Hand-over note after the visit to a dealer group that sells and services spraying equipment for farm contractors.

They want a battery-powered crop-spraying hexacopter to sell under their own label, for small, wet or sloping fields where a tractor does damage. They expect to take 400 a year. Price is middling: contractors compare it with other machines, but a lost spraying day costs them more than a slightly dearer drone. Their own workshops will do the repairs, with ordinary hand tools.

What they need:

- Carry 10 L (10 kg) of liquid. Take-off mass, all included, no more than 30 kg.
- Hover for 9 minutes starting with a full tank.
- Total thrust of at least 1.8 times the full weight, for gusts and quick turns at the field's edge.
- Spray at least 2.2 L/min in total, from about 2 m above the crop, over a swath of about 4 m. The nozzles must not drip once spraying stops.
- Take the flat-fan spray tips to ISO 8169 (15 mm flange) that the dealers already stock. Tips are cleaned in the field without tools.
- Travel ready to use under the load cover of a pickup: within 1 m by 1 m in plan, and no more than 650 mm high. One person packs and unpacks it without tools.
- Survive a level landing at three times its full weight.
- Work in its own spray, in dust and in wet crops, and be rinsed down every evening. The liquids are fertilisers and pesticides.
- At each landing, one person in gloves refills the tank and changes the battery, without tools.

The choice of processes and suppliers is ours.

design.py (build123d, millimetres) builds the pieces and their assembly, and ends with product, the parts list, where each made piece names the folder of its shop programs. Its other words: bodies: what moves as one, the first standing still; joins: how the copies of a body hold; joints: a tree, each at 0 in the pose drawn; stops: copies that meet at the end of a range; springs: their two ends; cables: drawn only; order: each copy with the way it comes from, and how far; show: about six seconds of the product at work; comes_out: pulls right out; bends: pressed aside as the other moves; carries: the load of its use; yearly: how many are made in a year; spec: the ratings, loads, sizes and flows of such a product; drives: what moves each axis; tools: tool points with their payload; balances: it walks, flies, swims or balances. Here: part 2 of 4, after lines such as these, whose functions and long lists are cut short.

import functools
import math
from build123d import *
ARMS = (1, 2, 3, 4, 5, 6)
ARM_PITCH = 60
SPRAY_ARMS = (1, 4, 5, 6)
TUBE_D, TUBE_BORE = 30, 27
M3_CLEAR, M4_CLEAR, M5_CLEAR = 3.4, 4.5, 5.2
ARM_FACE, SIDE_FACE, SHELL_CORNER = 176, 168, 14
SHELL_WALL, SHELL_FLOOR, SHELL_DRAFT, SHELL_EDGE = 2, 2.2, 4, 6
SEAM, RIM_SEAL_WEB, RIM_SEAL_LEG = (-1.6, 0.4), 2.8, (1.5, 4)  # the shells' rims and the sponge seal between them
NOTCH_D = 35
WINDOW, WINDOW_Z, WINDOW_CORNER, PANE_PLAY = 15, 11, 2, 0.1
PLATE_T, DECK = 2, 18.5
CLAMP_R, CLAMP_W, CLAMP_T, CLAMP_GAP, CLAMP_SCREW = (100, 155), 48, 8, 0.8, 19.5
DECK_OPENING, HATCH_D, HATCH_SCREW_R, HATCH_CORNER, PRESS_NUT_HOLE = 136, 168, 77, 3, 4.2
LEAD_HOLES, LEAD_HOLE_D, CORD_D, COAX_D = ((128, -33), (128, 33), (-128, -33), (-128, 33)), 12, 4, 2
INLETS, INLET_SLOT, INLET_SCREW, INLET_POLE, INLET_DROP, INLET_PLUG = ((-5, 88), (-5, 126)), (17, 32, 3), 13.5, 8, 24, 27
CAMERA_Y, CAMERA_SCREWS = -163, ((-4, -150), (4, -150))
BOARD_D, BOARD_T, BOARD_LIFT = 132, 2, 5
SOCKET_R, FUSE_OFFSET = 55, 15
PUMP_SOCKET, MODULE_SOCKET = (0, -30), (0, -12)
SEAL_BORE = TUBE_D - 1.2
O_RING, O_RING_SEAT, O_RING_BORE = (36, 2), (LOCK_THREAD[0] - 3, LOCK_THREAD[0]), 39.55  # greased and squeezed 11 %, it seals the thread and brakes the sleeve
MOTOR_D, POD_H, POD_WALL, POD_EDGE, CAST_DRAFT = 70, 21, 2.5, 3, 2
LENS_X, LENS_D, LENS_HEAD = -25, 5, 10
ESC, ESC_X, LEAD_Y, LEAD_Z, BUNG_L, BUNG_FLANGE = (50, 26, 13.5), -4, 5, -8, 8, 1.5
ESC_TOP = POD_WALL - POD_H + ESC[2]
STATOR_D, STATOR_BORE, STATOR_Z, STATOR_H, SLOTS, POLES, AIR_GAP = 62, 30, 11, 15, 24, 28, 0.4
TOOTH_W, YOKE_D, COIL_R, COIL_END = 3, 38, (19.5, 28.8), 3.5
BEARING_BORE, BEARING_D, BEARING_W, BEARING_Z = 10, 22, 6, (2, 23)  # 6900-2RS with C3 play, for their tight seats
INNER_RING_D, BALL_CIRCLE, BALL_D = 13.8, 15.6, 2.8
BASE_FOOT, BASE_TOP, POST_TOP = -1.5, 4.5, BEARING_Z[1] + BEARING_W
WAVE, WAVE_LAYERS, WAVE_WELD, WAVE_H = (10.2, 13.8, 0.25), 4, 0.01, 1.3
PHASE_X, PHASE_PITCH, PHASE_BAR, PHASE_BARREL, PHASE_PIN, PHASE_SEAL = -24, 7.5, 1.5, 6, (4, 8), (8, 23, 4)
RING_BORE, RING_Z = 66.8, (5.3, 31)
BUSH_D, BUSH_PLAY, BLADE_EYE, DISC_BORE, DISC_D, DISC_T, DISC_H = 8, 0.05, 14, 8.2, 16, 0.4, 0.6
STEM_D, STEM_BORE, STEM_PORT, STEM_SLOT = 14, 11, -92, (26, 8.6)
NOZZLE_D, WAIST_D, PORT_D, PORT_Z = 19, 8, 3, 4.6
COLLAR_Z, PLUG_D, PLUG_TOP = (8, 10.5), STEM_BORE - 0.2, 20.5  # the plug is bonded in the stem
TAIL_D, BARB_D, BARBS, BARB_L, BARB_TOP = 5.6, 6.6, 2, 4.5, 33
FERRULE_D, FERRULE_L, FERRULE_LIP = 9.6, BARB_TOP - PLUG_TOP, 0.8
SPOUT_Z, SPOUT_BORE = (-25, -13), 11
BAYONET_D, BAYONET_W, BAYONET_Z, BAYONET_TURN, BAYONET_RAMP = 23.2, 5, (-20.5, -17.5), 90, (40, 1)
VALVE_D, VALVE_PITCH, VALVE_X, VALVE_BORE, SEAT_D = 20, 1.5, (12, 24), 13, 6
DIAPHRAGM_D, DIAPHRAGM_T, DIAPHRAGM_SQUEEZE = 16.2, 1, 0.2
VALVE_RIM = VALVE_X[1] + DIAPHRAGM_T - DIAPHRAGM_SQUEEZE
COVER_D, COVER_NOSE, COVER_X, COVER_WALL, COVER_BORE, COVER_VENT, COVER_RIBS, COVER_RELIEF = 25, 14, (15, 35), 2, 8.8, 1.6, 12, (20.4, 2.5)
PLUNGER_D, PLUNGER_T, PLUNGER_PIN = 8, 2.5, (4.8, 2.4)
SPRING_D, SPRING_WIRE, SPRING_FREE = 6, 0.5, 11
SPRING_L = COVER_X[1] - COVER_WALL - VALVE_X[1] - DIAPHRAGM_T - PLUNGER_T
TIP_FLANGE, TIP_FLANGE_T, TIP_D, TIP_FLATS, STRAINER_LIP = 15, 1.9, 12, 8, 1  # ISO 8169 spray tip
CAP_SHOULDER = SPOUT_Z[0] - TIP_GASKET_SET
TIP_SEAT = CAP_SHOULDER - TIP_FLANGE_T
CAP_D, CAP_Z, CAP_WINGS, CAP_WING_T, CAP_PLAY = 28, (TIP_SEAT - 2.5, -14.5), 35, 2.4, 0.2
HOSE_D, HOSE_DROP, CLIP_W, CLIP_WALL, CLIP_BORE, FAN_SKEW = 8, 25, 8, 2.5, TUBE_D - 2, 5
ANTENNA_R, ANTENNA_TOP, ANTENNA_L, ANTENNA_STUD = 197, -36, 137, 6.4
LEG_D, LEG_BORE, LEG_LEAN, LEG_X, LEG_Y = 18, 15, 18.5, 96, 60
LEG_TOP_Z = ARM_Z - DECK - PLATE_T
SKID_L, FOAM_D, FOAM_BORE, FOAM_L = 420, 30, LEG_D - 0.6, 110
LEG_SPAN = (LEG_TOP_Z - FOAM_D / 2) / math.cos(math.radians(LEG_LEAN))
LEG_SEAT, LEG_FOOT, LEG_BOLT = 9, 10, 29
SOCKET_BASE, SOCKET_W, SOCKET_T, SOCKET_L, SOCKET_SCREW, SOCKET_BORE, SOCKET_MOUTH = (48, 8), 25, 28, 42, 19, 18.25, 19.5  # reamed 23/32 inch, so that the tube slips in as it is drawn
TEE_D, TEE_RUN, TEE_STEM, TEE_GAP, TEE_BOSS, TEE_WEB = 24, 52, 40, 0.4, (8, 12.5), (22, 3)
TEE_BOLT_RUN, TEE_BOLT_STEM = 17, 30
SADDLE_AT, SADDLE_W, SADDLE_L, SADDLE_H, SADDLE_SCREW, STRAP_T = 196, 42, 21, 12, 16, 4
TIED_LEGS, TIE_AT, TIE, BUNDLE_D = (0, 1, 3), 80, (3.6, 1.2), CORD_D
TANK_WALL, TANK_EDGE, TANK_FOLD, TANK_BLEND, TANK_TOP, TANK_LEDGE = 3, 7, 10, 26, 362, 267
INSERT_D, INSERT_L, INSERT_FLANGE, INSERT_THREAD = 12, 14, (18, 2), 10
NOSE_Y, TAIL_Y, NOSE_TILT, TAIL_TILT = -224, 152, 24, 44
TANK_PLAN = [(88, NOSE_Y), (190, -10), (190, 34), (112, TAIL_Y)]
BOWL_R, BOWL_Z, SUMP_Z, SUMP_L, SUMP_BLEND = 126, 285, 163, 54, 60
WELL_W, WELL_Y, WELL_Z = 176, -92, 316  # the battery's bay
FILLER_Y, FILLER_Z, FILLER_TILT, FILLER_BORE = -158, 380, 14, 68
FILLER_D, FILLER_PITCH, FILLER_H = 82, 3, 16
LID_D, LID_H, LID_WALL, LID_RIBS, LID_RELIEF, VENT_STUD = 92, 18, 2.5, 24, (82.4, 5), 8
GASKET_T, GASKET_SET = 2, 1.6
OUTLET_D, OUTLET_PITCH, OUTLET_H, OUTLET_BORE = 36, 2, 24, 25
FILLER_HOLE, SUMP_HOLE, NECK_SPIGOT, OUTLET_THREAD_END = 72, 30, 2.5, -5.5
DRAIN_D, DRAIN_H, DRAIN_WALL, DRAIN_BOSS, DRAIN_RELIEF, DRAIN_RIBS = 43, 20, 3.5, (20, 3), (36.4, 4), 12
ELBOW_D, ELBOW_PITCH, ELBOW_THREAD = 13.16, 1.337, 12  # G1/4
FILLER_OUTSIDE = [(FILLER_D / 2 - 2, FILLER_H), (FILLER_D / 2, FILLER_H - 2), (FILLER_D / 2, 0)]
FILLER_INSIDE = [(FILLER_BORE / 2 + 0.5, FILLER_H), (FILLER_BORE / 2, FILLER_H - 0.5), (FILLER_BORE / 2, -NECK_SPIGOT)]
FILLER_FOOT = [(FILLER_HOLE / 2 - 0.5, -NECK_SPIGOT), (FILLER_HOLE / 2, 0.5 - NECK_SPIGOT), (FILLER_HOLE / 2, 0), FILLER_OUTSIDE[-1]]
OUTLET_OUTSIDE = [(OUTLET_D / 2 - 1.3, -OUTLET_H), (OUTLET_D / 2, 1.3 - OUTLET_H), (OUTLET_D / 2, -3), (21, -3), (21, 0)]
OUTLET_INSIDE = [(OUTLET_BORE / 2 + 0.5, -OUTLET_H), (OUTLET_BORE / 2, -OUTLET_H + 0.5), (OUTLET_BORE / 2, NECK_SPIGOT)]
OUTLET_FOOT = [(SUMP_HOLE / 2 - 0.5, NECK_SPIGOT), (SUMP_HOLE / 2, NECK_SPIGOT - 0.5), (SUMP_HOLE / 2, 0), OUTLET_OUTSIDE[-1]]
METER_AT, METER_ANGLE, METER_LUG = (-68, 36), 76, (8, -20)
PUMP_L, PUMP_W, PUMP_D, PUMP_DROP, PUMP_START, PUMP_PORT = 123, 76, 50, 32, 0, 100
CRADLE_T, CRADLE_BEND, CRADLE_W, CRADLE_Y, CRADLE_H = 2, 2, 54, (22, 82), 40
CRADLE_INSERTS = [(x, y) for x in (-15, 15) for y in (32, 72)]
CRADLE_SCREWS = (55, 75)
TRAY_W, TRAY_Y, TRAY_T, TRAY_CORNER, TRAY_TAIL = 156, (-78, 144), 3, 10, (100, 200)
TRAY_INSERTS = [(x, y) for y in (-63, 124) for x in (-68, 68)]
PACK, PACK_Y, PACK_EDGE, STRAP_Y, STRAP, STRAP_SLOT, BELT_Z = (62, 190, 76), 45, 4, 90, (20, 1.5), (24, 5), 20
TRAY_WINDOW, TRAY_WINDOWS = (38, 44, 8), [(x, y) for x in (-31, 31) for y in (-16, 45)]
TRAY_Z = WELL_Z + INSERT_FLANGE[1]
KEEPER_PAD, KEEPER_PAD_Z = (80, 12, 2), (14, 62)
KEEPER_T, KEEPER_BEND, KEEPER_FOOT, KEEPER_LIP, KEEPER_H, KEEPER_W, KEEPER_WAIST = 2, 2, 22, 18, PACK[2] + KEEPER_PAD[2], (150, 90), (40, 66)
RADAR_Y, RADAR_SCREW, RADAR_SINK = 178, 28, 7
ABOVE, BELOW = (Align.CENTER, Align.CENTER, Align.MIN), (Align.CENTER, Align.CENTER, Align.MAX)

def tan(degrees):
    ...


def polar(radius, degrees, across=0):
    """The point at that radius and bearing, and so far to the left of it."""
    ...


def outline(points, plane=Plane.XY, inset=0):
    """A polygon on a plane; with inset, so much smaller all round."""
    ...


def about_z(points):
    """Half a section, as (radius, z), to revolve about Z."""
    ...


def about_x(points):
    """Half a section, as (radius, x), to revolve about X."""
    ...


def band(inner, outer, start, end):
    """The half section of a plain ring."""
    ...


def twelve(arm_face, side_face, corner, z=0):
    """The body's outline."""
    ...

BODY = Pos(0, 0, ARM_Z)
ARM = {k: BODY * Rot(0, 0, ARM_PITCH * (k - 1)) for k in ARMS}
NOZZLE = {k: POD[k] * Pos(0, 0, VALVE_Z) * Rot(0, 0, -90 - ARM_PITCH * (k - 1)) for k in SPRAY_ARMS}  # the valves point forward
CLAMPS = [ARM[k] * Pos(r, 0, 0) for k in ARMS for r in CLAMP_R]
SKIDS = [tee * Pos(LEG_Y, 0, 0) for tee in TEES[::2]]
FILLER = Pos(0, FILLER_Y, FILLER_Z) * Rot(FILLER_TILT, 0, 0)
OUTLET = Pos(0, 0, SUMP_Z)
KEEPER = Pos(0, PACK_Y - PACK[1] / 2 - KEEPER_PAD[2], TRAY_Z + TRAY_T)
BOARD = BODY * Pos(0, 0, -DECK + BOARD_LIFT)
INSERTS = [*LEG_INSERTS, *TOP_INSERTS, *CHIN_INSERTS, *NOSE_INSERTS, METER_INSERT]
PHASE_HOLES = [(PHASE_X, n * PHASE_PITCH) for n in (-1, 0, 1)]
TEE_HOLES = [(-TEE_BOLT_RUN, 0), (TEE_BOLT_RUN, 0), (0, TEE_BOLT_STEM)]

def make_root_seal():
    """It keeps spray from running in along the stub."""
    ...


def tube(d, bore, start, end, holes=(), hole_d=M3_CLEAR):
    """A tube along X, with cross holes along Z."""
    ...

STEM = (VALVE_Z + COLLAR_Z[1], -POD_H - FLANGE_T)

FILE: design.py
def make_stem():
    with BuildPart() as stem:
        revolve(about_z(band(STEM_BORE, STEM_D, *STEM)), Axis.Z)
        with BuildSketch(Plane.YZ):  # the hose enters here
            with Locations((0, STEM_PORT)):
                SlotOverall(*STEM_SLOT, rotation=90)
        extrude(amount=-STEM_D, mode=Mode.SUBTRACT)
    return stem.part


def nozzle_cores():
    """The nozzle's three hollows: the inlet, the valve's chamber with its two ports and the diaphragm's pocket, and the spout with the strainer's seat."""
    r, seat, (end, root), lip, pocket = PORT_D / 2, VALVE_X[1], SPOUT_Z, TIP_FLANGE / 2 + 0.15, DIAPHRAGM_D / 2 + 0.1
    with BuildPart() as inlet:
        revolve(about_z([(0, PORT_Z - 1.2), (r - 0.1, PORT_Z - 1.2), (r + 0.2, BARB_TOP), (r + 0.2, BARB_TOP + 2), (0, BARB_TOP + 2)]), Axis.Z)
    with BuildPart() as spout:
        revolve(about_z([(0, 1.3), (r + 0.2, 1.3), (r + 0.5, root - 2), (SPOUT_BORE / 2 - 0.2, root - 2), (SPOUT_BORE / 2, end + STRAINER_LIP), (lip, end + STRAINER_LIP), (lip, end - 2), (0, end - 2)]), Axis.Z)
    with BuildPart() as chamber:
        revolve(about_x([(0, 0), (r - 0.4, 0), (r, seat), (SEAT_D / 2 - 0.3, seat), (SEAT_D / 2, VALVE_X[0] + 2), (VALVE_BORE / 2 - 0.2, VALVE_X[0] + 2), (VALVE_BORE / 2, seat), (pocket, seat), (pocket, seat + 2), (0, seat + 2)]), Axis.X)
        with Locations(Pos(0, 0, PORT_Z) * Rot(0, 90, 0)):
            Cone(0.9, 1.15, VALVE_X[0] + 3, align=ABOVE)
    return inlet.part, chamber.part, spout.part


def bayonet_lugs():
    with BuildPart() as lugs:
        with BuildSketch(Plane.XZ) as section:
            with Locations((0, sum(BAYONET_Z) / 2)):
                Rectangle(BAYONET_W, BAYONET_Z[1] - BAYONET_Z[0])
        extrude(section.sketch, BAYONET_D / 2, both=True)
        Cylinder(BAYONET_D / 2, -2 * SPOUT_Z[0], mode=Mode.INTERSECT)
    return lugs.part


def make_nozzle_body():
    r, cores, lugs, (under, seat) = NOZZLE_D / 2, nozzle_cores(), bayonet_lugs(), COLLAR_Z
    barbs = [corner for n in range(BARBS, 0, -1) for corner in ((TAIL_D / 2, BARB_TOP - n * BARB_L), (BARB_D / 2, BARB_TOP - n * BARB_L))]
    with BuildPart() as body:
        revolve(about_z([(0, SPOUT_Z[0]), (r - 0.3, SPOUT_Z[0]), (r, SPOUT_Z[0] + 0.3), (r, SPOUT_Z[1]), (WAIST_D / 2, SPOUT_Z[1] + 1), (WAIST_D / 2, under - 0.5), (r, under), (r, seat - 0.1), (STEM_D / 2, seat),
                         (PLUG_D / 2, seat), (PLUG_D / 2, PLUG_TOP - 0.8), (PLUG_D / 2 - 0.6, PLUG_TOP - 0.1), (TAIL_D / 2, PLUG_TOP), *barbs, (TAIL_D / 2 - 0.2, BARB_TOP), (0, BARB_TOP)]), Axis.Z)
        add(lugs)
        revolve(about_x([(0, 0), (3.2, 0), (3.2, VALVE_X[0]), (VALVE_D / 2, VALVE_X[0] + 0.3), (VALVE_D / 2, VALVE_RIM - 0.9), (VALVE_D / 2 - 0.9, VALVE_RIM), (0, VALVE_RIM)]), Axis.X)
        with Locations(Pos(0, 0, PORT_Z) * Rot(0, 90, 0)):
            Cylinder(2.6, VALVE_X[0] + 1, align=ABOVE)
        add(cores, mode=Mode.SUBTRACT)
    return body.part


COVER_THREAD = (COVER_X[0], VALVE_RIM - COVER_RELIEF[1])


def make_valve_cover(threaded=True):
    """A ribbed screw cap. It stops on the body's rim, which sets the diaphragm's squeeze; slackened, it bleeds the hose."""
    (start, end), (pin, length) = COVER_X, PLUNGER_PIN
    floor = end - COVER_WALL
    with BuildPart() as cover:
        revolve(about_z([(0, start), (COVER_D / 2, start), (COVER_D / 2 - 0.2, VALVE_RIM + 2), (COVER_NOSE / 2 + 0.2, VALVE_RIM + 3), (COVER_NOSE / 2, end - 1), (COVER_NOSE / 2 - 1, end), (0, end)]), Axis.Z)
        with Locations((0, 0, start)):
            with PolarLocations(COVER_D / 2 - 0.3, COVER_RIBS):
                Cone(1.3, 1, VALVE_RIM + 1 - start, align=ABOVE)
        revolve(about_z(cap_bore(VALVE_D, VALVE_PITCH, start, VALVE_RIM, COVER_RELIEF, threaded)), Axis.Z, mode=Mode.SUBTRACT)
        revolve(about_z([(0, VALVE_RIM), (VALVE_BORE / 2, VALVE_RIM), (COVER_BORE / 2, VALVE_RIM + 1.4), (COVER_BORE / 2 - 0.15, floor), (pin / 2, floor), (pin / 2 - 0.3, floor - length), (0, floor - length)]), Axis.Z, mode=Mode.SUBTRACT)
        Hole(COVER_VENT / 2)
    return cover.part


def gasket(inner, outer, thickness):
    with BuildPart() as piece:
        Cylinder(outer / 2, thickness, align=ABOVE)
        if inner:
            Hole(inner / 2)
    return piece.part


def make_diaphragm():
    return gasket(0, DIAPHRAGM_D, DIAPHRAGM_T)


def make_plunger():
    pin, length = PLUNGER_PIN
    with BuildPart() as plunger:
        revolve(about_z([(0, 0), (PLUNGER_D / 2, 0), (PLUNGER_D / 2 - 0.05, PLUNGER_T), (pin / 2, PLUNGER_T), (pin / 2 - 0.3, PLUNGER_T + length), (0, PLUNGER_T + length)]), Axis.Z)
    return plunger.part


def make_valve_spring():
    return gasket(SPRING_D - 2 * SPRING_WIRE, SPRING_D, SPRING_L)


def screw_cap_bore(major, pitch, threaded):
    """The radius of a cap's thread: at its crests as it is moulded, at its root once it is cut."""
    return major / 2 - (0 if threaded else 0.54 * pitch)


def tip_flats(play=0):
    """The section of the spray tip; its fan lies along X, between its flats."""
    with BuildSketch() as sketch:
        Circle(TIP_D / 2 + play)
        Rectangle(2 * TIP_D, TIP_FLATS + 2 * play, mode=Mode.INTERSECT)
    return sketch.sketch


def cap_room():
    """What is open from the cap's mouth: the bore, the pocket and the slot for the tip, and the lugs' two ways in."""
    (low, high), r, pocket, slot = CAP_Z, NOZZLE_D / 2 + CAP_PLAY, TIP_FLANGE / 2 + CAP_PLAY / 2, tip_flats(CAP_PLAY / 2)
    with BuildPart() as room:
        revolve(about_z([(0, TIP_SEAT), (pocket, TIP_SEAT), (pocket, CAP_SHOULDER), (r, CAP_SHOULDER), (r + 0.15, high - 0.6), (r + 0.7, high), (0, high)]), Axis.Z)
        extrude(slot.moved(Pos(0, 0, low)), TIP_SEAT - low)
        with BuildSketch(Plane.XY.offset(BAYONET_Z[0] - 1)) as ways:
            Rectangle(2 * BAYONET_D, BAYONET_W + 2 * CAP_PLAY, rotation=BAYONET_TURN - FAN_SKEW)
            Circle(BAYONET_D / 2 + CAP_PLAY, mode=Mode.INTERSECT)
        extrude(ways.sketch, high - BAYONET_Z[0] + 1, taper=-1)
    return room.part


def cap_track():
    """One lug's way under its ledge, cored from below: a ramp, a flat land, and the wall that stops the turn. The lug ends up on X."""
    (ramp, rise), top, far = BAYONET_RAMP, BAYONET_Z[1], BAYONET_D
    with BuildSketch(Plane.XY.offset(top + rise)) as sector:
        Polygon((0, -BAYONET_W / 2 + 0.02), (far, -BAYONET_W / 2 + 0.02), (far, far), polar(far, BAYONET_TURN - 10), (0, 0), align=None)
        Circle(BAYONET_D / 2 + CAP_PLAY, mode=Mode.INTERSECT)
        Circle(NOZZLE_D / 2, mode=Mode.SUBTRACT)
    land = BAYONET_TURN - 10 - ramp
    slope = rise / (NOZZLE_D / 2 * math.sin(math.radians(ramp)))
    with BuildPart() as track:
        extrude(sector.sketch, CAP_Z[0] - top - rise, taper=-0.6)
        with BuildSketch(Plane.YZ.rotated((0, 0, land))):
            Polygon((-far, top), (0, top), (far, top + far * slope), (-far, top + far * slope), align=None)
        extrude(amount=far, both=True, mode=Mode.SUBTRACT)
    return track.part


def make_nozzle_cap():
    """A quarter-turn cap: its slot holds the tip by the flats, and its stop sets the fan."""
    (low, high), room, track = CAP_Z, cap_room(), cap_track()
    with BuildPart() as cap:
        revolve(about_z([(0, low), (NOZZLE_D / 2 - 1.5, low), (NOZZLE_D / 2 - 0.4, TIP_SEAT), (CAP_D / 2 - 1, TIP_SEAT), (CAP_D / 2 - 0.3, low + 6), (CAP_D / 2, high), (0, high)]), Axis.Z)
        wing = lambda z, span, thickness: Pos(0, 0, z) * Face.make_rect(span, thickness)
        loft([wing(high, CAP_WINGS, CAP_WING_T), wing(high - 7, CAP_WINGS - 1, CAP_WING_T - 0.3), wing(low + 6, CAP_D - 2, CAP_WING_T - 0.5)], ruled=True)
        add(room, mode=Mode.SUBTRACT)
        with PolarLocations(0, 2, -FAN_SKEW):
            add(track, mode=Mode.SUBTRACT)
    return cap.part


# ======== Landing gear

def socket_section():
    """The extrusion that the leg sockets are sawn from, as (x, z)."""
    (width, height), half = SOCKET_BASE, SOCKET_W / 2
    flank = lambda side: (height * tan(LEG_LEAN) + side * half / math.cos(math.radians(LEG_LEAN)), -height)
    end = lambda along, across: polar(along, LEG_LEAN - 90, across)
    return [(-width / 2, 0), (-width / 2, -height), flank(-1), end(SOCKET_L - 1.5, -half), end(SOCKET_L, 1.5 - half), end(SOCKET_L, half - 1.5), end(SOCKET_L - 1.5, half), flank(1), (width / 2, -height), (width / 2, 0)]


def make_leg_socket():
    along = Rot(0, -LEG_LEAN, 0)
    with BuildPart() as socket:
        extrude(outline(socket_section(), Plane.XZ), SOCKET_T / 2, both=True)
        with Locations(along * Pos(0, 0, -LEG_SEAT)):
            Cylinder(SOCKET_BORE / 2, SOCKET_L, align=BELOW, mode=Mode.SUBTRACT)
            Cone(SOCKET_BORE / 2, 0, 0.3 * SOCKET_BORE, align=ABOVE, mode=Mode.SUBTRACT)
        with Locations(along * Pos(0, 0, -SOCKET_L)):
            Cone(SOCKET_MOUTH / 2, 0, SOCKET_MOUTH / 2, align=ABOVE, mode=Mode.SUBTRACT)
        with Locations(along * Pos(0, 0, -LEG_BOLT) * Rot(90, 0, 0)):
            Hole(M4_CLEAR / 2)
        with Locations((-SOCKET_SCREW, 0), (SOCKET_SCREW, 0)):
            Hole(2, SOCKET_BASE[1] + 1)  # tapped M4
    return socket.part


def make_leg():
    with BuildPart() as leg:
        revolve(about_z(band(LEG_BORE, LEG_D, LEG_FOOT - LEG_SPAN, -LEG_SEAT)), Axis.Z)
        with Locations(Pos(0, 0, -LEG_BOLT) * Rot(90, 0, 0)):
            Hole(M4_CLEAR / 2)
        with Locations(Pos(0, 0, TEE_BOLT_STEM - LEG_SPAN) * Rot(0, 90, 0)):
            Hole(M3_CLEAR / 2)
    return leg.part


SKID = (-SKID_L / 2, SKID_L / 2, [y + dy for y in (-LEG_Y, LEG_Y) for dy in (-TEE_BOLT_RUN, TEE_BOLT_RUN)])


def make_skid():
    return tube(LEG_D, LEG_BORE, *SKID)


def make_skid_sleeve():
    return tube(FOAM_D, FOAM_BORE, -FOAM_L / 2, FOAM_L / 2)


def tee_room():
    with BuildPart() as room:
        Cylinder(LEG_D / 2, TEE_RUN + 10, rotation=(0, 90, 0))
        with Locations(Pos(0, LEG_FOOT, 0) * Rot(-90, 0, 0)):
            Cylinder(LEG_D / 2, TEE_STEM, align=ABOVE)
        with Locations(Rot(-90, 0, 0)):
            Cylinder(LEG_BORE / 2, TEE_STEM, align=ABOVE)
    return room.part


def make_tee_half():
    r, room, (boss, seat), (web, web_t) = TEE_D / 2, tee_room(), TEE_BOSS, TEE_WEB
    with BuildPart() as tee:
        revolve(about_x([(0, -TEE_RUN / 2), (r, 0.5 - TEE_RUN / 2), (r, TEE_RUN / 2 - 0.5), (0, TEE_RUN / 2)]), Axis.X)
        revolve(outline([(0, 0), (r - 0.2, 0), (r - 0.2, TEE_STEM - 0.5), (0, TEE_STEM)]), Axis.Y)
        extrude(outline([(-web, r - 2), (web, r - 2), (r - 2, web + r - 2), (2 - r, web + r - 2)]), web_t, taper=2)
        with Locations(*TEE_HOLES):
            Cone(boss / 2 + 0.4, boss / 2, seat, align=ABOVE)
        add(room, mode=Mode.SUBTRACT)
        with Locations(*TEE_HOLES):
            Hole(M3_CLEAR / 2)
        split(bisect_by=Plane.XY.offset(TEE_GAP))
    return tee.part


def saddle_outline(strap):
    """The two extrusions that clamp a leg to the tank, across the leg: the saddle, and the strap over it."""
    gap = CLAMP_GAP / 2
    with BuildSketch(Plane.YZ) as sketch:
        with Locations((0, gap + STRAP_T / 2 if strap else -(SADDLE_H + gap) / 2)):
            RectangleRounded(SADDLE_W, STRAP_T if strap else SADDLE_H - gap, 1)
        if strap:
            Circle(LEG_D / 2 + STRAP_T)
            split(bisect_by=Plane.XZ.offset(-gap), keep=Keep.BOTTOM)
        Circle(LEG_D / 2, mode=Mode.SUBTRACT)
    return sketch.sketch


def leg_clamp(strap):
    section = saddle_outline(strap)
    with BuildPart() as clamp:
        extrude(section, SADDLE_L / 2, both=True)
        with Locations((0, -SADDLE_SCREW), (0, SADDLE_SCREW)):
            Hole(M4_CLEAR / 2)
    return clamp.part


def make_tank_saddle():
    return leg_clamp(False)


def make_saddle_strap():
    return leg_clamp(True)


# ======== Tank

def tank_flank(z):
    """Half the tank's width: its flanks lie parallel to the legs."""
    return LEG_X + (LEG_TOP_Z - z) * tan(LEG_LEAN) - (SADDLE_H + INSERT_FLANGE[1]) / math.cos(math.radians(LEG_LEAN))


def both_sides(points):
    return points + [(-x, y) for x, y in points[::-1]]


def creases(part):
    """The edges at which two faces meet at an angle."""
    sides = {}
    for face in part.faces():
        for edge in face.edges():
            sides.setdefault(edge, []).append(face.normal_at(edge.position_at(0.5)))
    return [edge for edge, normals in sides.items() if len(normals) == 2 and normals[0].get_angle(normals[1]) > 5]


def tank_form(inset):
    """The tank as a solid, so much inside its skin: two wings over a round bowl, drawn in to a nose, a tail and the sump."""
    with BuildSketch(Plane.XZ) as section:
        with Locations((0, BOWL_Z)):
            Circle(BOWL_R - inset)
        add(outline(both_sides([(200, SUMP_Z + inset), (200, TANK_LEDGE + 20)])), mode=Mode.INTERSECT)
        add(outline(both_sides([(tank_flank(z), z) for z in (TANK_LEDGE, TANK_TOP)]), inset=inset))
        fillet(section.vertices().sort_by(Axis.Y)[:2], SUMP_BLEND - inset)
        fillet(section.vertices().filter_by(lambda v: abs(v.Y - TANK_LEDGE - inset) < 0.01 and abs(v.X) < BOWL_R), TANK_EDGE + inset)
        fillet([*section.vertices().sort_by(Axis.Y)[-2:], *section.vertices().sort_by(lambda v: abs(v.X))[-2:]], TANK_FOLD - inset)
    chin = lambda z: (-SUMP_L / 2 - (z - SUMP_Z) / tan(NOSE_TILT), z)
    tail = lambda z: (SUMP_L / 2 + (z - SUMP_Z) / tan(TAIL_TILT), z)
    with BuildPart() as hull:
        extrude(outline(both_sides(TANK_PLAN), inset=TANK_BLEND), 450)
        extrude(outline([chin(600), chin(SUMP_Z - 8), tail(SUMP_Z - 8), tail(600)], Plane.YZ, TANK_BLEND), 300, both=True, mode=Mode.INTERSECT)
        offset(amount=TANK_BLEND - inset)
    with BuildPart() as well:
        with BuildSketch(Plane.XY.offset(WELL_Z - inset)):
            with Locations((0, WELL_Y + 200)):
                Rectangle(WELL_W + 2 * inset, 400 + 2 * inset)
        extrude(amount=80, taper=-3)
        fillet(well.edges().filter_by(lambda e: e.center().Z < TANK_TOP and e.center().Y < 200), TANK_EDGE + 1 + inset)
    with BuildPart() as seat:
        with Locations(FILLER * Pos(0, 0, -inset)):
            Cone(FILLER_D / 2 + 10 - inset, FILLER_D / 2 + 5 - inset, 36 - inset, align=BELOW)
        fillet(seat.faces().filter_by(GeomType.PLANE).sort_by(Axis.Z)[-1].edges(), 4 - inset)
    with BuildPart() as form:
        extrude(section.sketch, 300, both=True)
        add(hull.part, mode=Mode.INTERSECT)
        add(well.part, mode=Mode.SUBTRACT)
        fillet(creases(form.part), TANK_EDGE - inset)
        add(seat.part)
        fillet(creases(form.part), 1.5 + inset)
    return form.part


def make_tank():
    outside, room = tank_form(0), tank_form(TANK_WALL)
    with BuildPart() as tank:
        add(outside)
        add(room, mode=Mode.SUBTRACT)
        with Locations(*INSERTS):
            Hole(INSERT_D / 2, INSERT_FLANGE[1] + TANK_WALL + 3)
        with Locations(FILLER):
            Hole(FILLER_HOLE / 2, 8)
        with Locations(OUTLET * Rot(180, 0, 0)):
            Hole(SUMP_HOLE / 2, 8)
    return tank.part


def make_filler_neck():
    """Spin-welded to the tank, so that its thread can be cut"""
    with BuildPart() as neck:
        revolve(about_z(FILLER_OUTSIDE + FILLER_FOOT[::-1] + FILLER_INSIDE[::-1]), Axis.Z)
    return neck.part


def make_outlet_neck():
    with BuildPart() as neck:
        revolve(about_z(OUTLET_OUTSIDE + OUTLET_FOOT[::-1] + OUTLET_INSIDE[::-1]), Axis.Z)
    return neck.part


LID_TOP = FILLER_H + GASKET_SET + LID_WALL
LID_THREAD = (LID_TOP - LID_H, LID_TOP - LID_WALL - LID_RELIEF[1])
DRAIN_THREAD = (DRAIN_H, DRAIN_WALL + DRAIN_RELIEF[1])


def cap_bore(major, pitch, mouth, floor, relief, threaded):
    """The half section of a cap's bore: plain as it is moulded, or with its thread and the relief that keeps the gasket."""
    if not threaded:
        core = screw_cap_bore(major, pitch, False)
        return [(0, mouth), (core, mouth), (core - 0.25, floor), (0, floor)]
    step = floor + math.copysign(relief[1], mouth - floor)
    return [(0, mouth), (major / 2, mouth), (major / 2, step), (relief[0] / 2, step), (relief[0] / 2, floor), (0, floor)]


def make_filler_cap(threaded=True):
    low = LID_THREAD[0]
    with BuildPart() as cap:
        with BuildSketch(Plane.XY.offset(low)):
            Circle(LID_D / 2 - 1)
        extrude(amount=LID_H, taper=1.5)
        fillet(cap.edges().sort_by(Axis.Z)[-1], 4)
        with Locations((0, 0, low)):
            with PolarLocations(LID_D / 2 - 1.4, LID_RIBS):
                Cone(1.8, 1.2, LID_H - 5, align=ABOVE)
        revolve(about_z(cap_bore(FILLER_D, FILLER_PITCH, low, LID_TOP - LID_WALL, LID_RELIEF, threaded)), Axis.Z, mode=Mode.SUBTRACT)
        Hole(VENT_STUD / 2)
    return cap.part


def make_filler_gasket():
    return gasket(FILLER_BORE - 1, LID_RELIEF[0] + 0.1, GASKET_T)


def make_outlet_cap(threaded=True):
    (boss, height), port = DRAIN_BOSS, (ELBOW_D - (0 if threaded else ELBOW_PITCH)) / 2
    with BuildPart() as cap:
        revolve(about_z([(port, -height), (boss / 2, -height), (boss / 2 + 1, 0), (DRAIN_D / 2 - 2, 0), (DRAIN_D / 2 - 0.4, 1.5), (DRAIN_D / 2, DRAIN_H), (port + 0.2 * (not threaded), DRAIN_H)]), Axis.Z)
        with Locations((0, 0, DRAIN_H)):
            with PolarLocations(DRAIN_D / 2 - 0.4, DRAIN_RIBS):
                Cone(1.7, 2.4, DRAIN_H - 3, align=BELOW)
        revolve(about_z(cap_bore(OUTLET_D, OUTLET_PITCH, DRAIN_H, DRAIN_WALL, DRAIN_RELIEF, threaded)), Axis.Z, mode=Mode.SUBTRACT)
    return cap.part


def make_outlet_gasket():
    return gasket(OUTLET_BORE - 1, DRAIN_RELIEF[0] - 0.4, GASKET_T)


def make_pump_bracket():
    half, top = CRADLE_W / 2 + CRADLE_T, -INSERT_FLANGE[1]
    with BuildPart() as bracket:
        with BuildSketch(Plane.XZ.offset(-CRADLE_Y[1])):
            with BuildLine():
                FilletPolyline((-half, top - CRADLE_H), (-half, top), (half, top), (half, top - CRADLE_H), radius=CRADLE_BEND + CRADLE_T)
                offset(amount=CRADLE_T, side=Side.RIGHT)
            make_face()
        extrude(amount=CRADLE_Y[1] - CRADLE_Y[0])
        with Locations(*CRADLE_INSERTS):
            Hole(M4_CLEAR / 2, 10)
        with Locations(*(Pos(0, y, -PUMP_DROP) * Rot(0, 90, 0) for y in CRADLE_SCREWS)):
            Hole(M4_CLEAR / 2)
    return bracket.part


STRAP_SLOTS = [(x * (PACK[0] + 1.5 * STRAP[1]), STRAP_Y) for x in (-1, 1)]
BELT_SLOTS = [(x * (PACK[0] + STRAP[1] / 2), BELT_Z) for x in (-1, 1)]
KEEPER_HOLES = [(x, y - KEEPER.position.Y) for x, y in TRAY_INSERTS[:2]]
RADAR_HOLES = [(x, RADAR_Y) for x in (-RADAR_SCREW, RADAR_SCREW)]


def tray_blank():
    with BuildPart() as tray:
        with BuildSketch() as sketch:
            edge = [(TRAY_W / 2, TRAY_Y[0]), (TRAY_W / 2, TRAY_Y[1]), (TRAY_TAIL[0] / 2, TRAY_TAIL[1])]
            Polygon(*both_sides(edge), align=None)
            fillet(sketch.vertices(), TRAY_CORNER)
            with Locations(*TRAY_WINDOWS):
                RectangleRounded(*TRAY_WINDOW, mode=Mode.SUBTRACT)
            with Locations(*STRAP_SLOTS):
                SlotOverall(*STRAP_SLOT, rotation=90, mode=Mode.SUBTRACT)
        extrude(amount=TRAY_T)
        with Locations(*TRAY_INSERTS):
            Hole(M4_CLEAR / 2)
    return tray.part


def make_battery_tray():
    """The radar's screws are sunk, so that the packs slide in over them."""
    blank = tray_blank()
    with BuildPart() as tray:
        add(blank)
        with Locations(*((x, y, TRAY_T) for x, y in RADAR_HOLES)):
            CounterSinkHole(M3_CLEAR / 2, RADAR_SINK / 2, counter_sink_angle=90)
    return tray.part


def make_pack_keeper():
    """The packs slide against the pads on its back and under its lip; the belt draws them to it."""
    (wide, narrow), (low, high), t = KEEPER_W, KEEPER_WAIST, KEEPER_T
    line = [(-t - KEEPER_FOOT, 0), (0, 0), (0, KEEPER_H), (KEEPER_LIP, KEEPER_H), (KEEPER_LIP, KEEPER_H + t), (-t, KEEPER_H + t), (-t, t), (-t - KEEPER_FOOT, t)]
    with BuildPart() as keeper:
        with BuildSketch(Plane.YZ) as section:
            Polygon(*line, align=None)
            for radius, corners in ((KEEPER_BEND, (line[2], line[6])), (KEEPER_BEND + t, (line[1], line[5]))):
                fillet(section.vertices().filter_by(lambda v: any(math.dist((v.X, v.Y), corner) < 0.01 for corner in corners)), radius)
        extrude(amount=wide / 2, both=True)
        extrude(outline(both_sides([(wide / 2, 0), (wide / 2, low), (narrow / 2, high), (narrow / 2, KEEPER_H + t)]), Plane.XZ), 2 * KEEPER_FOOT, both=True, mode=Mode.INTERSECT)
        with BuildSketch(Plane.XZ):
            with Locations(*BELT_SLOTS):
                SlotOverall(*STRAP_SLOT, rotation=90)
        extrude(amount=t, mode=Mode.SUBTRACT)
        with Locations(*KEEPER_HOLES):
            Hole(M4_CLEAR / 2)
    return keeper.part


# ======== Bought parts

BUTTON_HEAD, CAP_HEAD = {3: (5.7, 1.65, 2), 4: (7.6, 2.2, 2.5), 5: (9.5, 2.75, 3), 6: (10.5, 3.3, 4)}, {2: (3.8, 2, 1.5), 3: (5.5, 3, 2.5), 4: (7, 4, 3), 5: (8.5, 5, 4)}


@functools.cache
def screw(standard, d, length):
    across, height, key = (BUTTON_HEAD if standard == "ISO7380" else CAP_HEAD)[d]
    crown = [(across / 2, 0.15 * height), (0.45 * across, 0.4 * height), (0.22 * across, height)] if standard == "ISO7380" else [(across / 2, 0.9 * height), (0.45 * across, height)]
    with BuildPart() as piece:
        revolve(about_z([(0, -length), (0.38 * d, -length), (d / 2, 0.12 * d - length), (d / 2, 0), (across / 2, 0), *crown, (0, height)]), Axis.Z)
        with BuildSketch(Plane.XY.offset(height)):
            RegularPolygon(key / 2, 6, major_radius=False)
        extrude(amount=-0.55 * height, mode=Mode.SUBTRACT)
    return piece.part


def sunk_screw(length):
    """M3, with the top of its head on Z = 0."""
    with BuildPart() as piece:
        revolve(about_z([(0, -length), (1.2, -length), (1.5, 0.3 - length), (1.5, -1.86), (3.36, 0), (0, 0)]), Axis.Z)
        with BuildSketch():
            RegularPolygon(1, 6, major_radius=False)
        extrude(amount=-1.3, mode=Mode.SUBTRACT)
    return piece.part

@functools.cache
def lock_nut(d):
    flats, body, height = {3: (5.5, 2.4, 4), 4: (7, 3.2, 5)}[d]
    with BuildPart() as nut:
        with BuildSketch():
            RegularPolygon(flats / 2, 6, major_radius=False)
        extrude(amount=body)
        with Locations((0, 0, body)):
            Cone(0.47 * flats, 0.4 * flats, height - body, align=ABOVE)
        Hole(d / 2)
    return nut.part


def dowel(d, length):
    with BuildPart() as pin:
        Cylinder(d / 2, length, align=ABOVE)
        chamfer(pin.edges().filter_by(GeomType.CIRCLE), d / 10)
    return pin.part


def make_wave_washer():
    """Layers welded crest to crest, as they are fitted: 2.1 high when free, they preload the bearings with 29 N, and spring back from flat."""
    (inner, outer, thickness), pitch = WAVE, (WAVE_H - WAVE_WELD) / WAVE_LAYERS
    rise = lambda a: (pitch + WAVE_WELD - thickness) * (1 - math.cos(math.radians(3 * a))) / 2
    sections = [outline(band(inner, outer, rise(a), rise(a) + thickness), Plane.XZ.rotated((0, 0, a))) for a in range(0, 361, 15)]
    with BuildPart() as layer:
        for wave in range(3):
            loft(sections[8 * wave:8 * wave + 9], ruled=True)
    with BuildPart() as washer:
        with Locations(*(Pos(0, 0, n * pitch) * Rot(0, 0, 180 * n) for n in range(WAVE_LAYERS))):
            add(layer.part)
    return washer.part


def shell_band(outer, inner, low, high):
    """A ring that follows the lower shell's wall, between two distances inside its skin."""
    rows = lambda inset: [twelve(ARM_FACE + z * tan(SHELL_DRAFT) - inset, SIDE_FACE + z * tan(SHELL_DRAFT) - inset, SHELL_CORNER - inset, z) for z in (low, high)]
    outside, inside = rows(outer), rows(inner)
    with BuildPart() as ring:
        loft(outside, ruled=True)
        loft(inside, ruled=True, mode=Mode.SUBTRACT)
    return ring.part


def make_rim_seal():
    """A length of sponge channel on the lower shell's rim, from root seal to root seal; the canopy squeezes its back by 30 %."""
    (leg, depth), rim, root = RIM_SEAL_LEG, SEAM[0], make_root_seal()
    section, wall = shell_band(-leg, SHELL_WALL + leg, rim - depth, rim + RIM_SEAL_WEB), shell_band(0, SHELL_WALL, rim - depth, rim)
    with BuildPart() as seal:
        add(section)
        add(wall, mode=Mode.SUBTRACT)
        extrude(outline([(0, 0), polar(2 * ARM_FACE, 0, SEAL_BORE / 2), polar(2 * ARM_FACE, ARM_PITCH, -SEAL_BORE / 2)]), 10, both=True, mode=Mode.INTERSECT)
        with Locations(*(Rot(0, 0, a) * Pos(ARM_FACE, 0, 0) * Rot(0, 90, 0) for a in (0, ARM_PITCH))):
            add(root, mode=Mode.SUBTRACT)
            Cylinder(NOTCH_D / 2, 20, mode=Mode.SUBTRACT)
    return seal.part


def make_o_ring():
    with BuildPart() as ring:
        Torus(sum(O_RING) / 2, O_RING[1] / 2)
    return ring.part


def make_disc_spring():
    """As it is fitted: 0.9 high when free. Two in series press with 110 to 160 N over the stack's tolerance."""
    inner, outer = DISC_BORE / 2, DISC_D / 2
    with BuildPart() as disc:
        revolve(about_z([(outer - 0.5, 0), (outer, 0), (outer, DISC_T), (inner + 0.5, DISC_H), (inner, DISC_H), (inner, DISC_H - DISC_T)]), Axis.Z)
    return disc.part


def make_press_nut():
    with BuildPart() as nut:
        revolve(about_z([(1.5, -1.5), (2.8, -1.5), (2.8, 0), (PRESS_NUT_HOLE / 2 + 0.02, 0), (PRESS_NUT_HOLE / 2 + 0.02, 1.5), (1.5, 1.5)]), Axis.Z)
    return nut.part


def make_ferrule():
    """As it is crimped: its lip closes on the tail behind the barbs, and its wall on the hose."""
    with BuildPart() as ferrule:
        revolve(about_z([(TAIL_D / 2, 0), (FERRULE_D / 2, 0), (FERRULE_D / 2, FERRULE_L), (HOSE_D / 2, FERRULE_L), (HOSE_D / 2, FERRULE_LIP), (TAIL_D / 2, FERRULE_LIP)]), Axis.Z)
    return ferrule.part


def cable_tie(tube_d, lead_d, tail=0):
    """A tie round a tube and a lead that lies on its +Y side. Its tail is cut off, or stands up beside the lead."""
    (width, thickness), far = TIE, (tube_d + lead_d) / 2
    lean = math.degrees(math.asin((tube_d - lead_d) / 2 / far))
    with BuildPart() as tie:
        with BuildSketch():
            for more, mode in ((thickness, Mode.ADD), (0, Mode.SUBTRACT)):
                Circle(tube_d / 2 + more, mode=mode)
                with Locations((0, far)):
                    Circle(lead_d / 2 + more, mode=mode)
                x, y = polar(lead_d / 2 + more, lean)
                Polygon(*both_sides([polar(tube_d / 2 + more, lean), (x, far + y)]), align=None, mode=mode)
            with Locations(Rot(0, 0, 180 - lean if tail else 180) * Pos(tube_d / 2 + 2.5, 0)):
                Rectangle(4, 5)
                if tail:
                    with Locations((0, -tail / 2)):
                        Rectangle(thickness, tail)
        extrude(amount=width / 2, both=True)
    return tie.part


def ball_track(play=0):
    with BuildPart() as track:
        with Locations((0, 0, BEARING_W / 2)):
            Torus(BALL_CIRCLE / 2, BALL_D / 2 + play)
    return track.part


def make_outer_ring():
    balls = ball_track()
    with BuildPart() as ring:
        Cylinder(BEARING_D / 2, BEARING_W, align=ABOVE)
        chamfer(ring.edges().filter_by(GeomType.CIRCLE), 0.3)
        Hole(INNER_RING_D / 2 + 0.3)
        add(balls)
    return ring.part


def make_inner_ring():
    groove = ball_track(0.02)
    with BuildPart() as ring:
        revolve(about_z(band(BEARING_BORE, INNER_RING_D, 0, BEARING_W)), Axis.Z)
        add(groove, mode=Mode.SUBTRACT)
    return ring.part


def stator_teeth():
    with BuildSketch(Plane.XY.offset(STATOR_Z)) as sketch:
        Circle(STATOR_D / 2)
        Circle(STATOR_D / 2 - 1.5, mode=Mode.SUBTRACT)
        with PolarLocations(STATOR_D / 2 - 1, SLOTS, 180 / SLOTS):
            Rectangle(3, 1.6, mode=Mode.SUBTRACT)
        with PolarLocations((STATOR_D + YOKE_D) / 4 - 1, SLOTS):
            Rectangle((STATOR_D - YOKE_D) / 2, TOOTH_W)
        Circle(YOKE_D / 2)
        Circle(STATOR_BORE / 2, mode=Mode.SUBTRACT)
    return sketch.sketch


def make_stator():
    teeth = stator_teeth()
    with BuildPart() as core:
        extrude(teeth, STATOR_H)
    return core.part


def make_winding():
    (inner, outer), low, high, core = COIL_R, STATOR_Z - COIL_END, STATOR_Z + STATOR_H + COIL_END, make_stator()
    with BuildPart() as coils:
        revolve(about_z([(inner, low + 1), (inner + 1, low), (outer - 1, low), (outer, low + 1), (outer, high - 1), (outer - 1, high), (inner + 1, high), (inner, high - 1)]), Axis.Z)
        with Locations((0, 0, high)):
            with PolarLocations((inner + outer) / 2, SLOTS, 180 / SLOTS):
                Box(outer - inner + 2, 1, 2 * COIL_END, mode=Mode.SUBTRACT)
        add(core, mode=Mode.SUBTRACT)
    return coils.part


def make_magnets():
    with BuildPart() as magnets:
        revolve(about_z(band(STATOR_D + 2 * AIR_GAP, RING_BORE - 0.04, STATOR_Z, STATOR_Z + STATOR_H)), Axis.Z)
        with Locations((0, 0, STATOR_Z)):
            with PolarLocations(STATOR_D / 2 + AIR_GAP, POLES):
                Box(3, 1.2, STATOR_H, align=ABOVE, mode=Mode.SUBTRACT)
    return magnets.part


def case(length, width, height, corner=3, edge=1):
    """A module's case, standing on Z = 0."""
    with BuildPart() as piece:
        with BuildSketch():
            RectangleRounded(length, width, corner)
        extrude(amount=height)
        chamfer(piece.faces().sort_by(Axis.Z)[-1].edges(), edge)
    return piece.part


def make_speed_controller():
    """Its supply and pulse leads are potted into its end; the motor's plug enters three sockets in its top."""
    shell, (pin, length) = case(*ESC), PHASE_PIN
    with BuildPart() as controller:
        add(shell)
        with Locations(*((x - ESC_X, y, ESC[2]) for x, y in PHASE_HOLES)):
            Hole(pin / 2, length + 0.5)
    return controller.part


def make_phase_plug():
    """It comes soldered and potted on the winding's tails, and goes through the base with the stator."""
    pin, length = PHASE_PIN
    with BuildPart() as plug:
        with BuildSketch(Plane.XY.offset(BASE_TOP)):
            with Locations((PHASE_X, 0)):
                SlotCenterToCenter(2 * PHASE_PITCH, PHASE_BARREL + 2, rotation=90)
        extrude(amount=PHASE_BAR)
        with Locations(*((x, y, ESC_TOP + 0.3) for x, y in PHASE_HOLES)):
            Cylinder(PHASE_BARREL / 2 - 0.05, BASE_TOP - ESC_TOP, align=ABOVE)
            Cylinder(pin / 2 + 0.01, length, align=BELOW)
        chamfer(plug.edges().group_by(Axis.Z)[0], 0.6)
    return plug.part


ARM_LEADS = ((-LEAD_Y, 4), (LEAD_Y, 4), (0, 2.5))


def make_lead_bung():
    """It shuts the tube's end and grips the leads, so that the fold's pull stops here; the pod's shoulder traps its flange."""
    with BuildPart() as bung:
        revolve(about_x([(0, 0), (TUBE_D / 2 - 0.2, 0), (TUBE_D / 2 - 0.2, -BUNG_FLANGE), (TUBE_BORE / 2 + 0.3, -BUNG_FLANGE), (TUBE_BORE / 2 + 0.3, 1 - BUNG_L), (TUBE_BORE / 2 - 0.7, -BUNG_L), (0, -BUNG_L)]), Axis.X)
        for y, d in ARM_LEADS:
            with Locations(Pos(0, y, LEAD_Z) * Rot(0, 90, 0)):
                Hole(d / 2)
    return bung.part


def make_status_lens():
    """A light pipe under the speed controller's lamp."""
    with BuildPart() as lens:
        Sphere(LENS_HEAD / 2)
        split(bisect_by=Plane.XY, keep=Keep.BOTTOM)
        Cylinder(LENS_D / 2 - 0.05, POD_WALL - 0.2, align=ABOVE)
    return lens.part


CORD_PLUG, CORD_NOSE_L = (9, 16), 6
PUMP_NOSE, SENSOR_NOSE = 6, 5  # the pump's plug carries the battery's voltage, and enters no sensor's socket


def cord_nose(d, play=0):
    """The section of a sealed cord plug's nose, keyed by a flat."""
    with BuildSketch() as sketch:
        Circle(d / 2 + play)
        with Locations((d / 2 + play, 0)):
            Rectangle(1.6, d, mode=Mode.SUBTRACT)
    return sketch.sketch


def cord_end():
    """The moulded body of a cord's plug or socket, from its face on Z = 0 back to the cord."""
    d, length = CORD_PLUG
    with BuildPart() as body:
        revolve(about_z([(0, 0), (d / 2, 0), (d / 2, length / 2), (CORD_D / 2 + 0.6, length), (0, length)]), Axis.Z)
    return body.part


def sealed_plug(d):
    body, nose = cord_end(), cord_nose(d, 0.02)
    with BuildPart() as plug:
        add(body)
        extrude(nose, -CORD_NOSE_L)
    return plug.part


def cord_socket_room(d):
    nose = cord_nose(d)
    with BuildPart() as room:
        extrude(nose, -CORD_NOSE_L - 0.5)
    return room.part


def make_cord_socket():
    body, room = cord_end(), cord_socket_room(PUMP_NOSE)
    with BuildPart() as socket:
        add(body, rotation=(180, 0, 0))
        add(room, mode=Mode.SUBTRACT)
    return socket.part


def module(length, width, height):
    """An avionics module with a socket bay in each end."""
    shell = case(length, width, height)
    with BuildPart() as piece:
        add(shell)
        with Locations((-length / 2, 0, height / 2), (length / 2, 0, height / 2)):
            Box(4, width - 10, height - 6, mode=Mode.SUBTRACT)
    return piece.part


def make_satellite_receiver():
    with BuildPart() as puck:
        Cylinder(27, 15, align=ABOVE)
        fillet(puck.edges().sort_by(Axis.Z)[-1], 5)
    return puck.part


def make_camera():
    with BuildPart() as camera:
        with Locations((0, CAMERA_Y + 11, DECK)):
            Box(16, 18, 16, align=BELOW)
        with Locations(Pos(0, CAMERA_Y, WINDOW_Z) * Rot(-90, 0, 0)):
            Cylinder(5.5, 3, align=ABOVE)
            Cylinder(3.5, 0.6, align=ABOVE, mode=Mode.SUBTRACT)
        with Locations(*((x, y, DECK) for x, y in CAMERA_SCREWS)):
            Hole(1, 5)
    return camera.part


RADAR_PORT = Pos(38, 0, 8) * Rot(0, 90, 0)


def make_radar():
    shell, socket = case(76, 36, 16, 5, 2), cord_socket_room(SENSOR_NOSE)
    with BuildPart() as radar:
        add(shell)
        with Locations((-RADAR_SCREW, 0), (RADAR_SCREW, 0)):
            Hole(1.5, 8)
        with Locations(RADAR_PORT):
            add(socket, mode=Mode.SUBTRACT)
    return radar.part


def make_antenna():
    with BuildPart() as antenna:
        revolve(about_z([(0, 9), (ANTENNA_STUD / 2, 9), (ANTENNA_STUD / 2, 0), (5, 0), (5, -22), (4, -26), (3, -ANTENNA_L + 2), (2, -ANTENNA_L), (0, -ANTENNA_L)]), Axis.Z)
    return antenna.part


def make_antenna_nut():
    with BuildPart() as nut:
        with BuildSketch():
            RegularPolygon(4, 6, major_radius=False)
            Circle(ANTENNA_STUD / 2, mode=Mode.SUBTRACT)
        extrude(amount=2)
    return nut.part


def grommet(hole, bore, grip, lip):
    r = hole / 2
    with BuildPart() as piece:
        revolve(about_z([(bore / 2, -lip), (r + lip, -lip), (r + lip, 0), (r, 0), (r, grip), (r + lip, grip), (r + lip, grip + lip), (bore / 2, grip + lip)]), Axis.Z)
    return piece.part


XT60, XT30 = (15.6, 8, 16), (10.2, 5.2, 11)


def keyed(width, depth):
    """The section of an XT connector: two corners are cut off, so that it mates one way only."""
    c = depth / 3
    return outline([(-width / 2, -depth / 2), (width / 2 - c, -depth / 2), (width / 2, c - depth / 2), (width / 2, depth / 2 - c), (width / 2 - c, depth / 2), (-width / 2, depth / 2)])


def board_socket(width, depth, height):
    with BuildPart() as socket:
        extrude(keyed(width, depth), height / 2)
        extrude(keyed(width - 1.96, depth - 1.96), height)
    return socket.part


def board_plug(width, depth, height):
    """The plug, with the hood that turns its leads sideways."""
    with BuildPart() as plug:
        extrude(keyed(width, depth).moved(Pos(0, 0, height / 2)), height / 2 + 8)
        extrude(keyed(width - 2, depth - 2), height, mode=Mode.SUBTRACT)
    return plug.part


def make_battery_socket():
    """Its gasketed flange covers the slot."""
    width, depth, corner = INLET_SLOT
    with BuildPart() as socket:
        with BuildSketch():
            RectangleRounded(width + 4, depth + 4, corner)
            SlotCenterToCenter(2 * INLET_SCREW, 8)
        extrude(amount=4)
        with BuildSketch():
            RectangleRounded(width - 0.6, depth - 0.6, corner)
        extrude(amount=-INLET_DROP)
        extrude(keyed(depth - 4, width - 4).moved(Pos(0, 0, -INLET_DROP) * Rot(0, 0, 90)), 14, mode=Mode.SUBTRACT)
        with Locations((-INLET_SCREW, 0), (INLET_SCREW, 0)):
            Hole(1.5)
    return socket.part


def make_battery_plug():
    width, depth, corner = INLET_SLOT
    with BuildPart() as plug:
        with BuildSketch(Plane.XY.offset(-INLET_DROP)):
            RectangleRounded(width - 0.6, depth - 0.6, corner)
        extrude(amount=-INLET_PLUG)
        extrude(keyed(depth - 3.96, width - 3.96).moved(Pos(0, 0, -INLET_DROP) * Rot(0, 0, 90)), 14)
    return plug.part


def make_pack():
    with BuildPart() as pack:
        Box(*PACK, align=ABOVE)
        fillet(pack.edges(), PACK_EDGE)
    return pack.part


def strap_loop(corners, radius):
    """A closed strap, drawn taut round that outline."""
    breadth, thickness = STRAP
    inside = outline(corners)
    with BuildPart() as strap:
        with BuildSketch() as section:
            add(inside)
            fillet(section.vertices(), radius)
            room = section.sketch_local
            offset(amount=thickness)
            add(room, mode=Mode.SUBTRACT)
        extrude(amount=breadth / 2, both=True)
    return strap.part


def make_keeper_pad():
    with BuildPart() as pad:
        Box(*KEEPER_PAD, align=ABOVE)
    return pad.part


def make_battery_belt():
    return strap_loop(both_sides([(PACK[0], -KEEPER_T), (PACK[0], KEEPER_PAD[2] + PACK[1])]), 2)


def make_battery_strap():
    """Under the tray, and over the belt and the packs."""
    return strap_loop(both_sides([(PACK[0] + STRAP[1], -TRAY_T), (PACK[0] + STRAP[1], BELT_Z + STRAP[0]), (PACK[0], PACK[2] - 2 * PACK_EDGE), (PACK[0], PACK[2])]), 2)


def make_insert():
    """A closed boss of the tank's own plastic round a blind, knurled steel nut. Its shank and flange fuse with the wall over 250 mm2, which bear 1 kN and 6 N m for good
    and need no seal."""
    (flange, height), r = INSERT_FLANGE, INSERT_D / 2
    with BuildPart() as insert:
        revolve(about_z([(2, 0), (flange / 2, 0), (flange / 2, -height), (r, -height), (r, 1 - INSERT_L), (r - 1, -INSERT_L), (0, -INSERT_L), (0, -INSERT_THREAD - 0.5), (2, -INSERT_THREAD - 0.5)]), Axis.Z)
    return insert.part


def along_y(points):
    """Half a section, as (radius, y), to revolve about Y."""
    return outline(points)


SUCTION_D, PORT_DEPTH = 12, 14


def make_pump():
    """Motor can, crank case, diaphragm head with the union nuts over its 10.5 inlet and 6.5 outlet, the bypass valve's housing, and the controller's box behind."""
    r, y0 = PUMP_D / 2, PUMP_START
    with BuildPart() as pump:
        revolve(along_y([(0, y0), (8, y0), (9, y0 + 1), (r - 2, y0 + 1), (r, y0 + 3), (r, y0 + 42), (r - 3, y0 + 42), (r - 3, y0 + 48), (0, y0 + 48)]), Axis.Y)
        with BuildSketch(Plane.XY.offset(20)):
            with Locations((0, y0 + 76)):
                RectangleRounded(46, 60, 6)
        extrude(amount=-45)
        with Locations((0, y0 + PUMP_L - 10, -6)):
            Box(34, 20, 30)
        with Locations(*((0, y, 0) for y in CRADLE_SCREWS)):
            Cylinder(6, CRADLE_W, rotation=(0, 90, 0))
        with Locations((0, PUMP_PORT, -17)):
            Cylinder(6, 56, rotation=(0, 90, 0))
        with Locations((0, PUMP_PORT - 12, -25)):  # at 4.5 bar it lets the outlet back to the inlet
            Cylinder(7, 6, align=BELOW)
        for side, hose in ((1, SUCTION_D), (-1, HOSE_D)):
            with Locations(Pos(side * PUMP_W / 2, PUMP_PORT, -17) * Rot(0, 90 * side, 0)):
                Cylinder(hose / 2 + 2.5, PORT_DEPTH + 2, align=BELOW)
                Hole(hose / 2, PORT_DEPTH)
        with Locations(*((x, y0 + y, -25) for x in (-17, 17) for y in (54, 76, 98))):
            Cylinder(2.7, 2, align=BELOW)
        revolve(along_y([(0, y0), (3.03, y0), (3.03, y0 + 9), (15, y0 + 9), (15, y0 + 37), (3.03, y0 + 37), (3.03, y0 + 68), (12, y0 + 68), (12, y0 + 84), (0, y0 + 84)]), Axis.Y, mode=Mode.SUBTRACT)
        with Locations(*(Pos(side * CRADLE_W / 2, y, 0) * Rot(0, 90 * side, 0) for side in (-1, 1) for y in CRADLE_SCREWS)):
            Hole(2, 9)
    return pump.part


def make_pump_rotor():
    y0 = PUMP_START
    with BuildPart() as rotor:
        revolve(along_y([(0, y0 + 0.5), (3, y0 + 0.5), (3, y0 + 9.1), (14.5, y0 + 9.1), (14.5, y0 + 36.9), (3, y0 + 36.9), (3, y0 + 80), (0, y0 + 80)]), Axis.Y)
        with Locations((0, y0 + 76, -1.5)):  # the eccentric that rocks the diaphragm
            Cylinder(9.5, 8, rotation=(90, 0, 0))
    return rotor.part


FITTING_Z, FITTING_D, STAR_ARM, SPLIT_PORT = 7, 13, 19, (7.5, 13, -20)


def fitting(ports):
    """A push-fit hose fitting that lies on Z = 0 round its screw: each port is (x, y, bearing) of a mouth."""
    with BuildPart() as piece:
        Cylinder(9, 2 * FITTING_Z, align=ABOVE)
        mouths = [Pos(x, y, FITTING_Z) * Rot(0, 0, a) * Rot(0, 90, 0) for x, y, a in ports]
        with Locations(*mouths):
            Cylinder(FITTING_D / 2 - 0.2, PORT_DEPTH + 2, align=BELOW)
            Cylinder(HOSE_D / 2, PORT_DEPTH, align=BELOW, mode=Mode.SUBTRACT)
        with Locations((0, 0, 2 * FITTING_Z - 1)):
            Cylinder(4, 1, align=ABOVE, mode=Mode.SUBTRACT)
        Hole(M4_CLEAR / 2)
    return piece.part


def make_splitter():
    x, up, down = SPLIT_PORT
    return fitting([(-x, up, 90), (x, up, 90), (0, down, 270)])


def make_star_tee():
    return fitting([(*polar(STAR_ARM, a), a) for a in (60, 180, 300)])


METER_PORT, METER_Z = 24, FITTING_Z
METER_SOCKET = Pos(0, 16, 12) * Rot(-90, 0, 0)


def make_flow_meter():
    (x, y), socket = METER_LUG, cord_socket_room(SENSOR_NOSE)
    with BuildPart() as meter:
        Cylinder(14, 18, align=ABOVE)
        with Locations((0, 0, METER_Z)):
            Cylinder(6, 2 * METER_PORT, rotation=(0, 90, 0))
        with BuildSketch():
            SlotCenterPoint((x / 2, y / 2), (x, y), 11)
        extrude(amount=3)
        with Locations((0, 0, METER_Z)):
            Cylinder(2.2, 2 * METER_PORT, rotation=(0, 90, 0), mode=Mode.SUBTRACT)
        with Locations(*(Pos(side * METER_PORT, 0, METER_Z) * Rot(0, 90 * side, 0) for side in (-1, 1))):
            Hole(HOSE_D / 2, PORT_DEPTH)
        with Locations(METER_SOCKET):
            Cylinder(CORD_PLUG[0] / 2, 6, align=BELOW)
            add(socket, mode=Mode.SUBTRACT)
        with Locations((x, y)):
            Hole(M4_CLEAR / 2)
    return meter.part


ELBOW_DROP, ELBOW_REACH, STRAINER_THREAD = 17, 22, ELBOW_THREAD - DRAIN_BOSS[1] - DRAIN_WALL


def make_elbow():
    with BuildPart() as elbow:
        Cylinder(ELBOW_D / 2, ELBOW_THREAD, align=ABOVE)
        with BuildSketch():
            RegularPolygon(8, 6, major_radius=False)
        extrude(amount=-6)
        Cylinder(7, ELBOW_DROP, align=BELOW)
        with Locations(Pos(-7.5, 0, -ELBOW_DROP) * Rot(0, 90, 0)):
            Cylinder(8.5, ELBOW_REACH + 7.5, align=ABOVE)
        with Locations(Pos(ELBOW_REACH, 0, -ELBOW_DROP) * Rot(0, 90, 0)):
            Cylinder(SUCTION_D / 2, 12, align=BELOW, mode=Mode.SUBTRACT)
            Cylinder(4.5, ELBOW_REACH + 4, align=BELOW, mode=Mode.SUBTRACT)
        with Locations((0, 0, ELBOW_THREAD)):
            Cylinder(4, ELBOW_DROP + ELBOW_THREAD, align=BELOW, mode=Mode.SUBTRACT)
    return elbow.part


def strainer(flange, d, height):
    with BuildPart() as piece:
        revolve(about_z([(d / 2 - 0.8, 0), (flange / 2, 0), (flange / 2, STRAINER_LIP), (d / 2, STRAINER_LIP), (d / 2, height), (0, height), (0, height - 0.8), (d / 2 - 0.8, height - 0.8)]), Axis.Z)
        with Locations((0, 0, height / 2 + 1)):
            with PolarLocations(d / 2, 6):
                Box(3, d / 5, height - 5, mode=Mode.SUBTRACT)
    return piece.part


def make_tank_strainer():
    thimble = strainer(21, 20, 36)
    with BuildPart() as piece:
        add(thimble)
        revolve(about_z(band(ELBOW_D, 19, 0, STRAINER_THREAD)), Axis.Z)
    return piece.part


def make_spray_tip():
    flats = tip_flats()
    with BuildPart() as tip:
        Cylinder(TIP_FLANGE / 2, TIP_FLANGE_T, align=ABOVE)
        extrude(flats, -6)
        revolve(about_z([(0, TIP_FLANGE_T), (3, TIP_FLANGE_T), (3, -1), (0.5, -4), (0.5, -6), (0, -6)]), Axis.Z, mode=Mode.SUBTRACT)
        extrude(outline([(-1.2, -6), (1.2, -6), (0, -4.4)], Plane.YZ), TIP_D, both=True, mode=Mode.SUBTRACT)
    return tip.part


def make_breather():
    with BuildPart() as vent:
        revolve(about_z([(1.5, -LID_WALL - 3), (VENT_STUD / 2 - 0.5, -LID_WALL - 3), (VENT_STUD / 2 + 0.4, -LID_WALL - 0.3), (VENT_STUD / 2 + 0.4, -LID_WALL), (VENT_STUD / 2, -LID_WALL), (VENT_STUD / 2, 0),
                         (7, 0), (7, 6), (5, 8), (1.5, 8)]), Axis.Z)
    return vent.part


def make_tube_plug():
    with BuildPart() as plug:
        revolve(about_z([(0, 3), (LEG_D / 2 - 1.5, 3), (LEG_D / 2, 1.5), (LEG_D / 2, 0), (LEG_BORE / 2 + 0.3, 0), (LEG_BORE / 2 + 0.3, -10), (LEG_BORE / 2 - 1, -12), (LEG_BORE / 2 - 2, -12), (LEG_BORE / 2 - 2, 0), (0, 0)]), Axis.Z)
    return plug.part


# ======== Assembly

FLIP, OUTWARD = Rot(180, 0, 0), Rot(0, 90, 0)
ACROSS_ARM = Rot(90, 0, 0) * Rot(0, 90, 0)  # a flat piece's Z along the arm, its Y up
CLAMP_SPOTS = [clamp * Pos(0, y, 0) for clamp in CLAMPS for y in (-CLAMP_SCREW, CLAMP_SCREW)]
BELLY = BODY * Pos(0, 0, -DECK - PLATE_T)
DRIVE_SOCKETS = [BOARD * Rot(0, 0, ARM_PITCH * (k - 1)) * Pos(SOCKET_R, 0, BOARD_T) * Rot(0, 0, 90) for k in ARMS]
SMALL_SOCKETS = [BOARD * Pos(*at, BOARD_T) for at in (PUMP_SOCKET, MODULE_SOCKET)]
INLET_PLACES = [BODY * Pos(x, y, -DECK) for x, y in INLETS]
VALVE = {k: NOZZLE[k] * OUTWARD for k in SPRAY_ARMS}
SKID_ENDS = [skid * Rot(0, 0, turn) for skid in SKIDS for turn in (0, 180)]
ANTENNA = ARM[4] * Pos(ANTENNA_R, 0, ANTENNA_TOP)
RADAR_SPOTS = [Pos(x, y, TRAY_Z) for x, y in RADAR_HOLES]
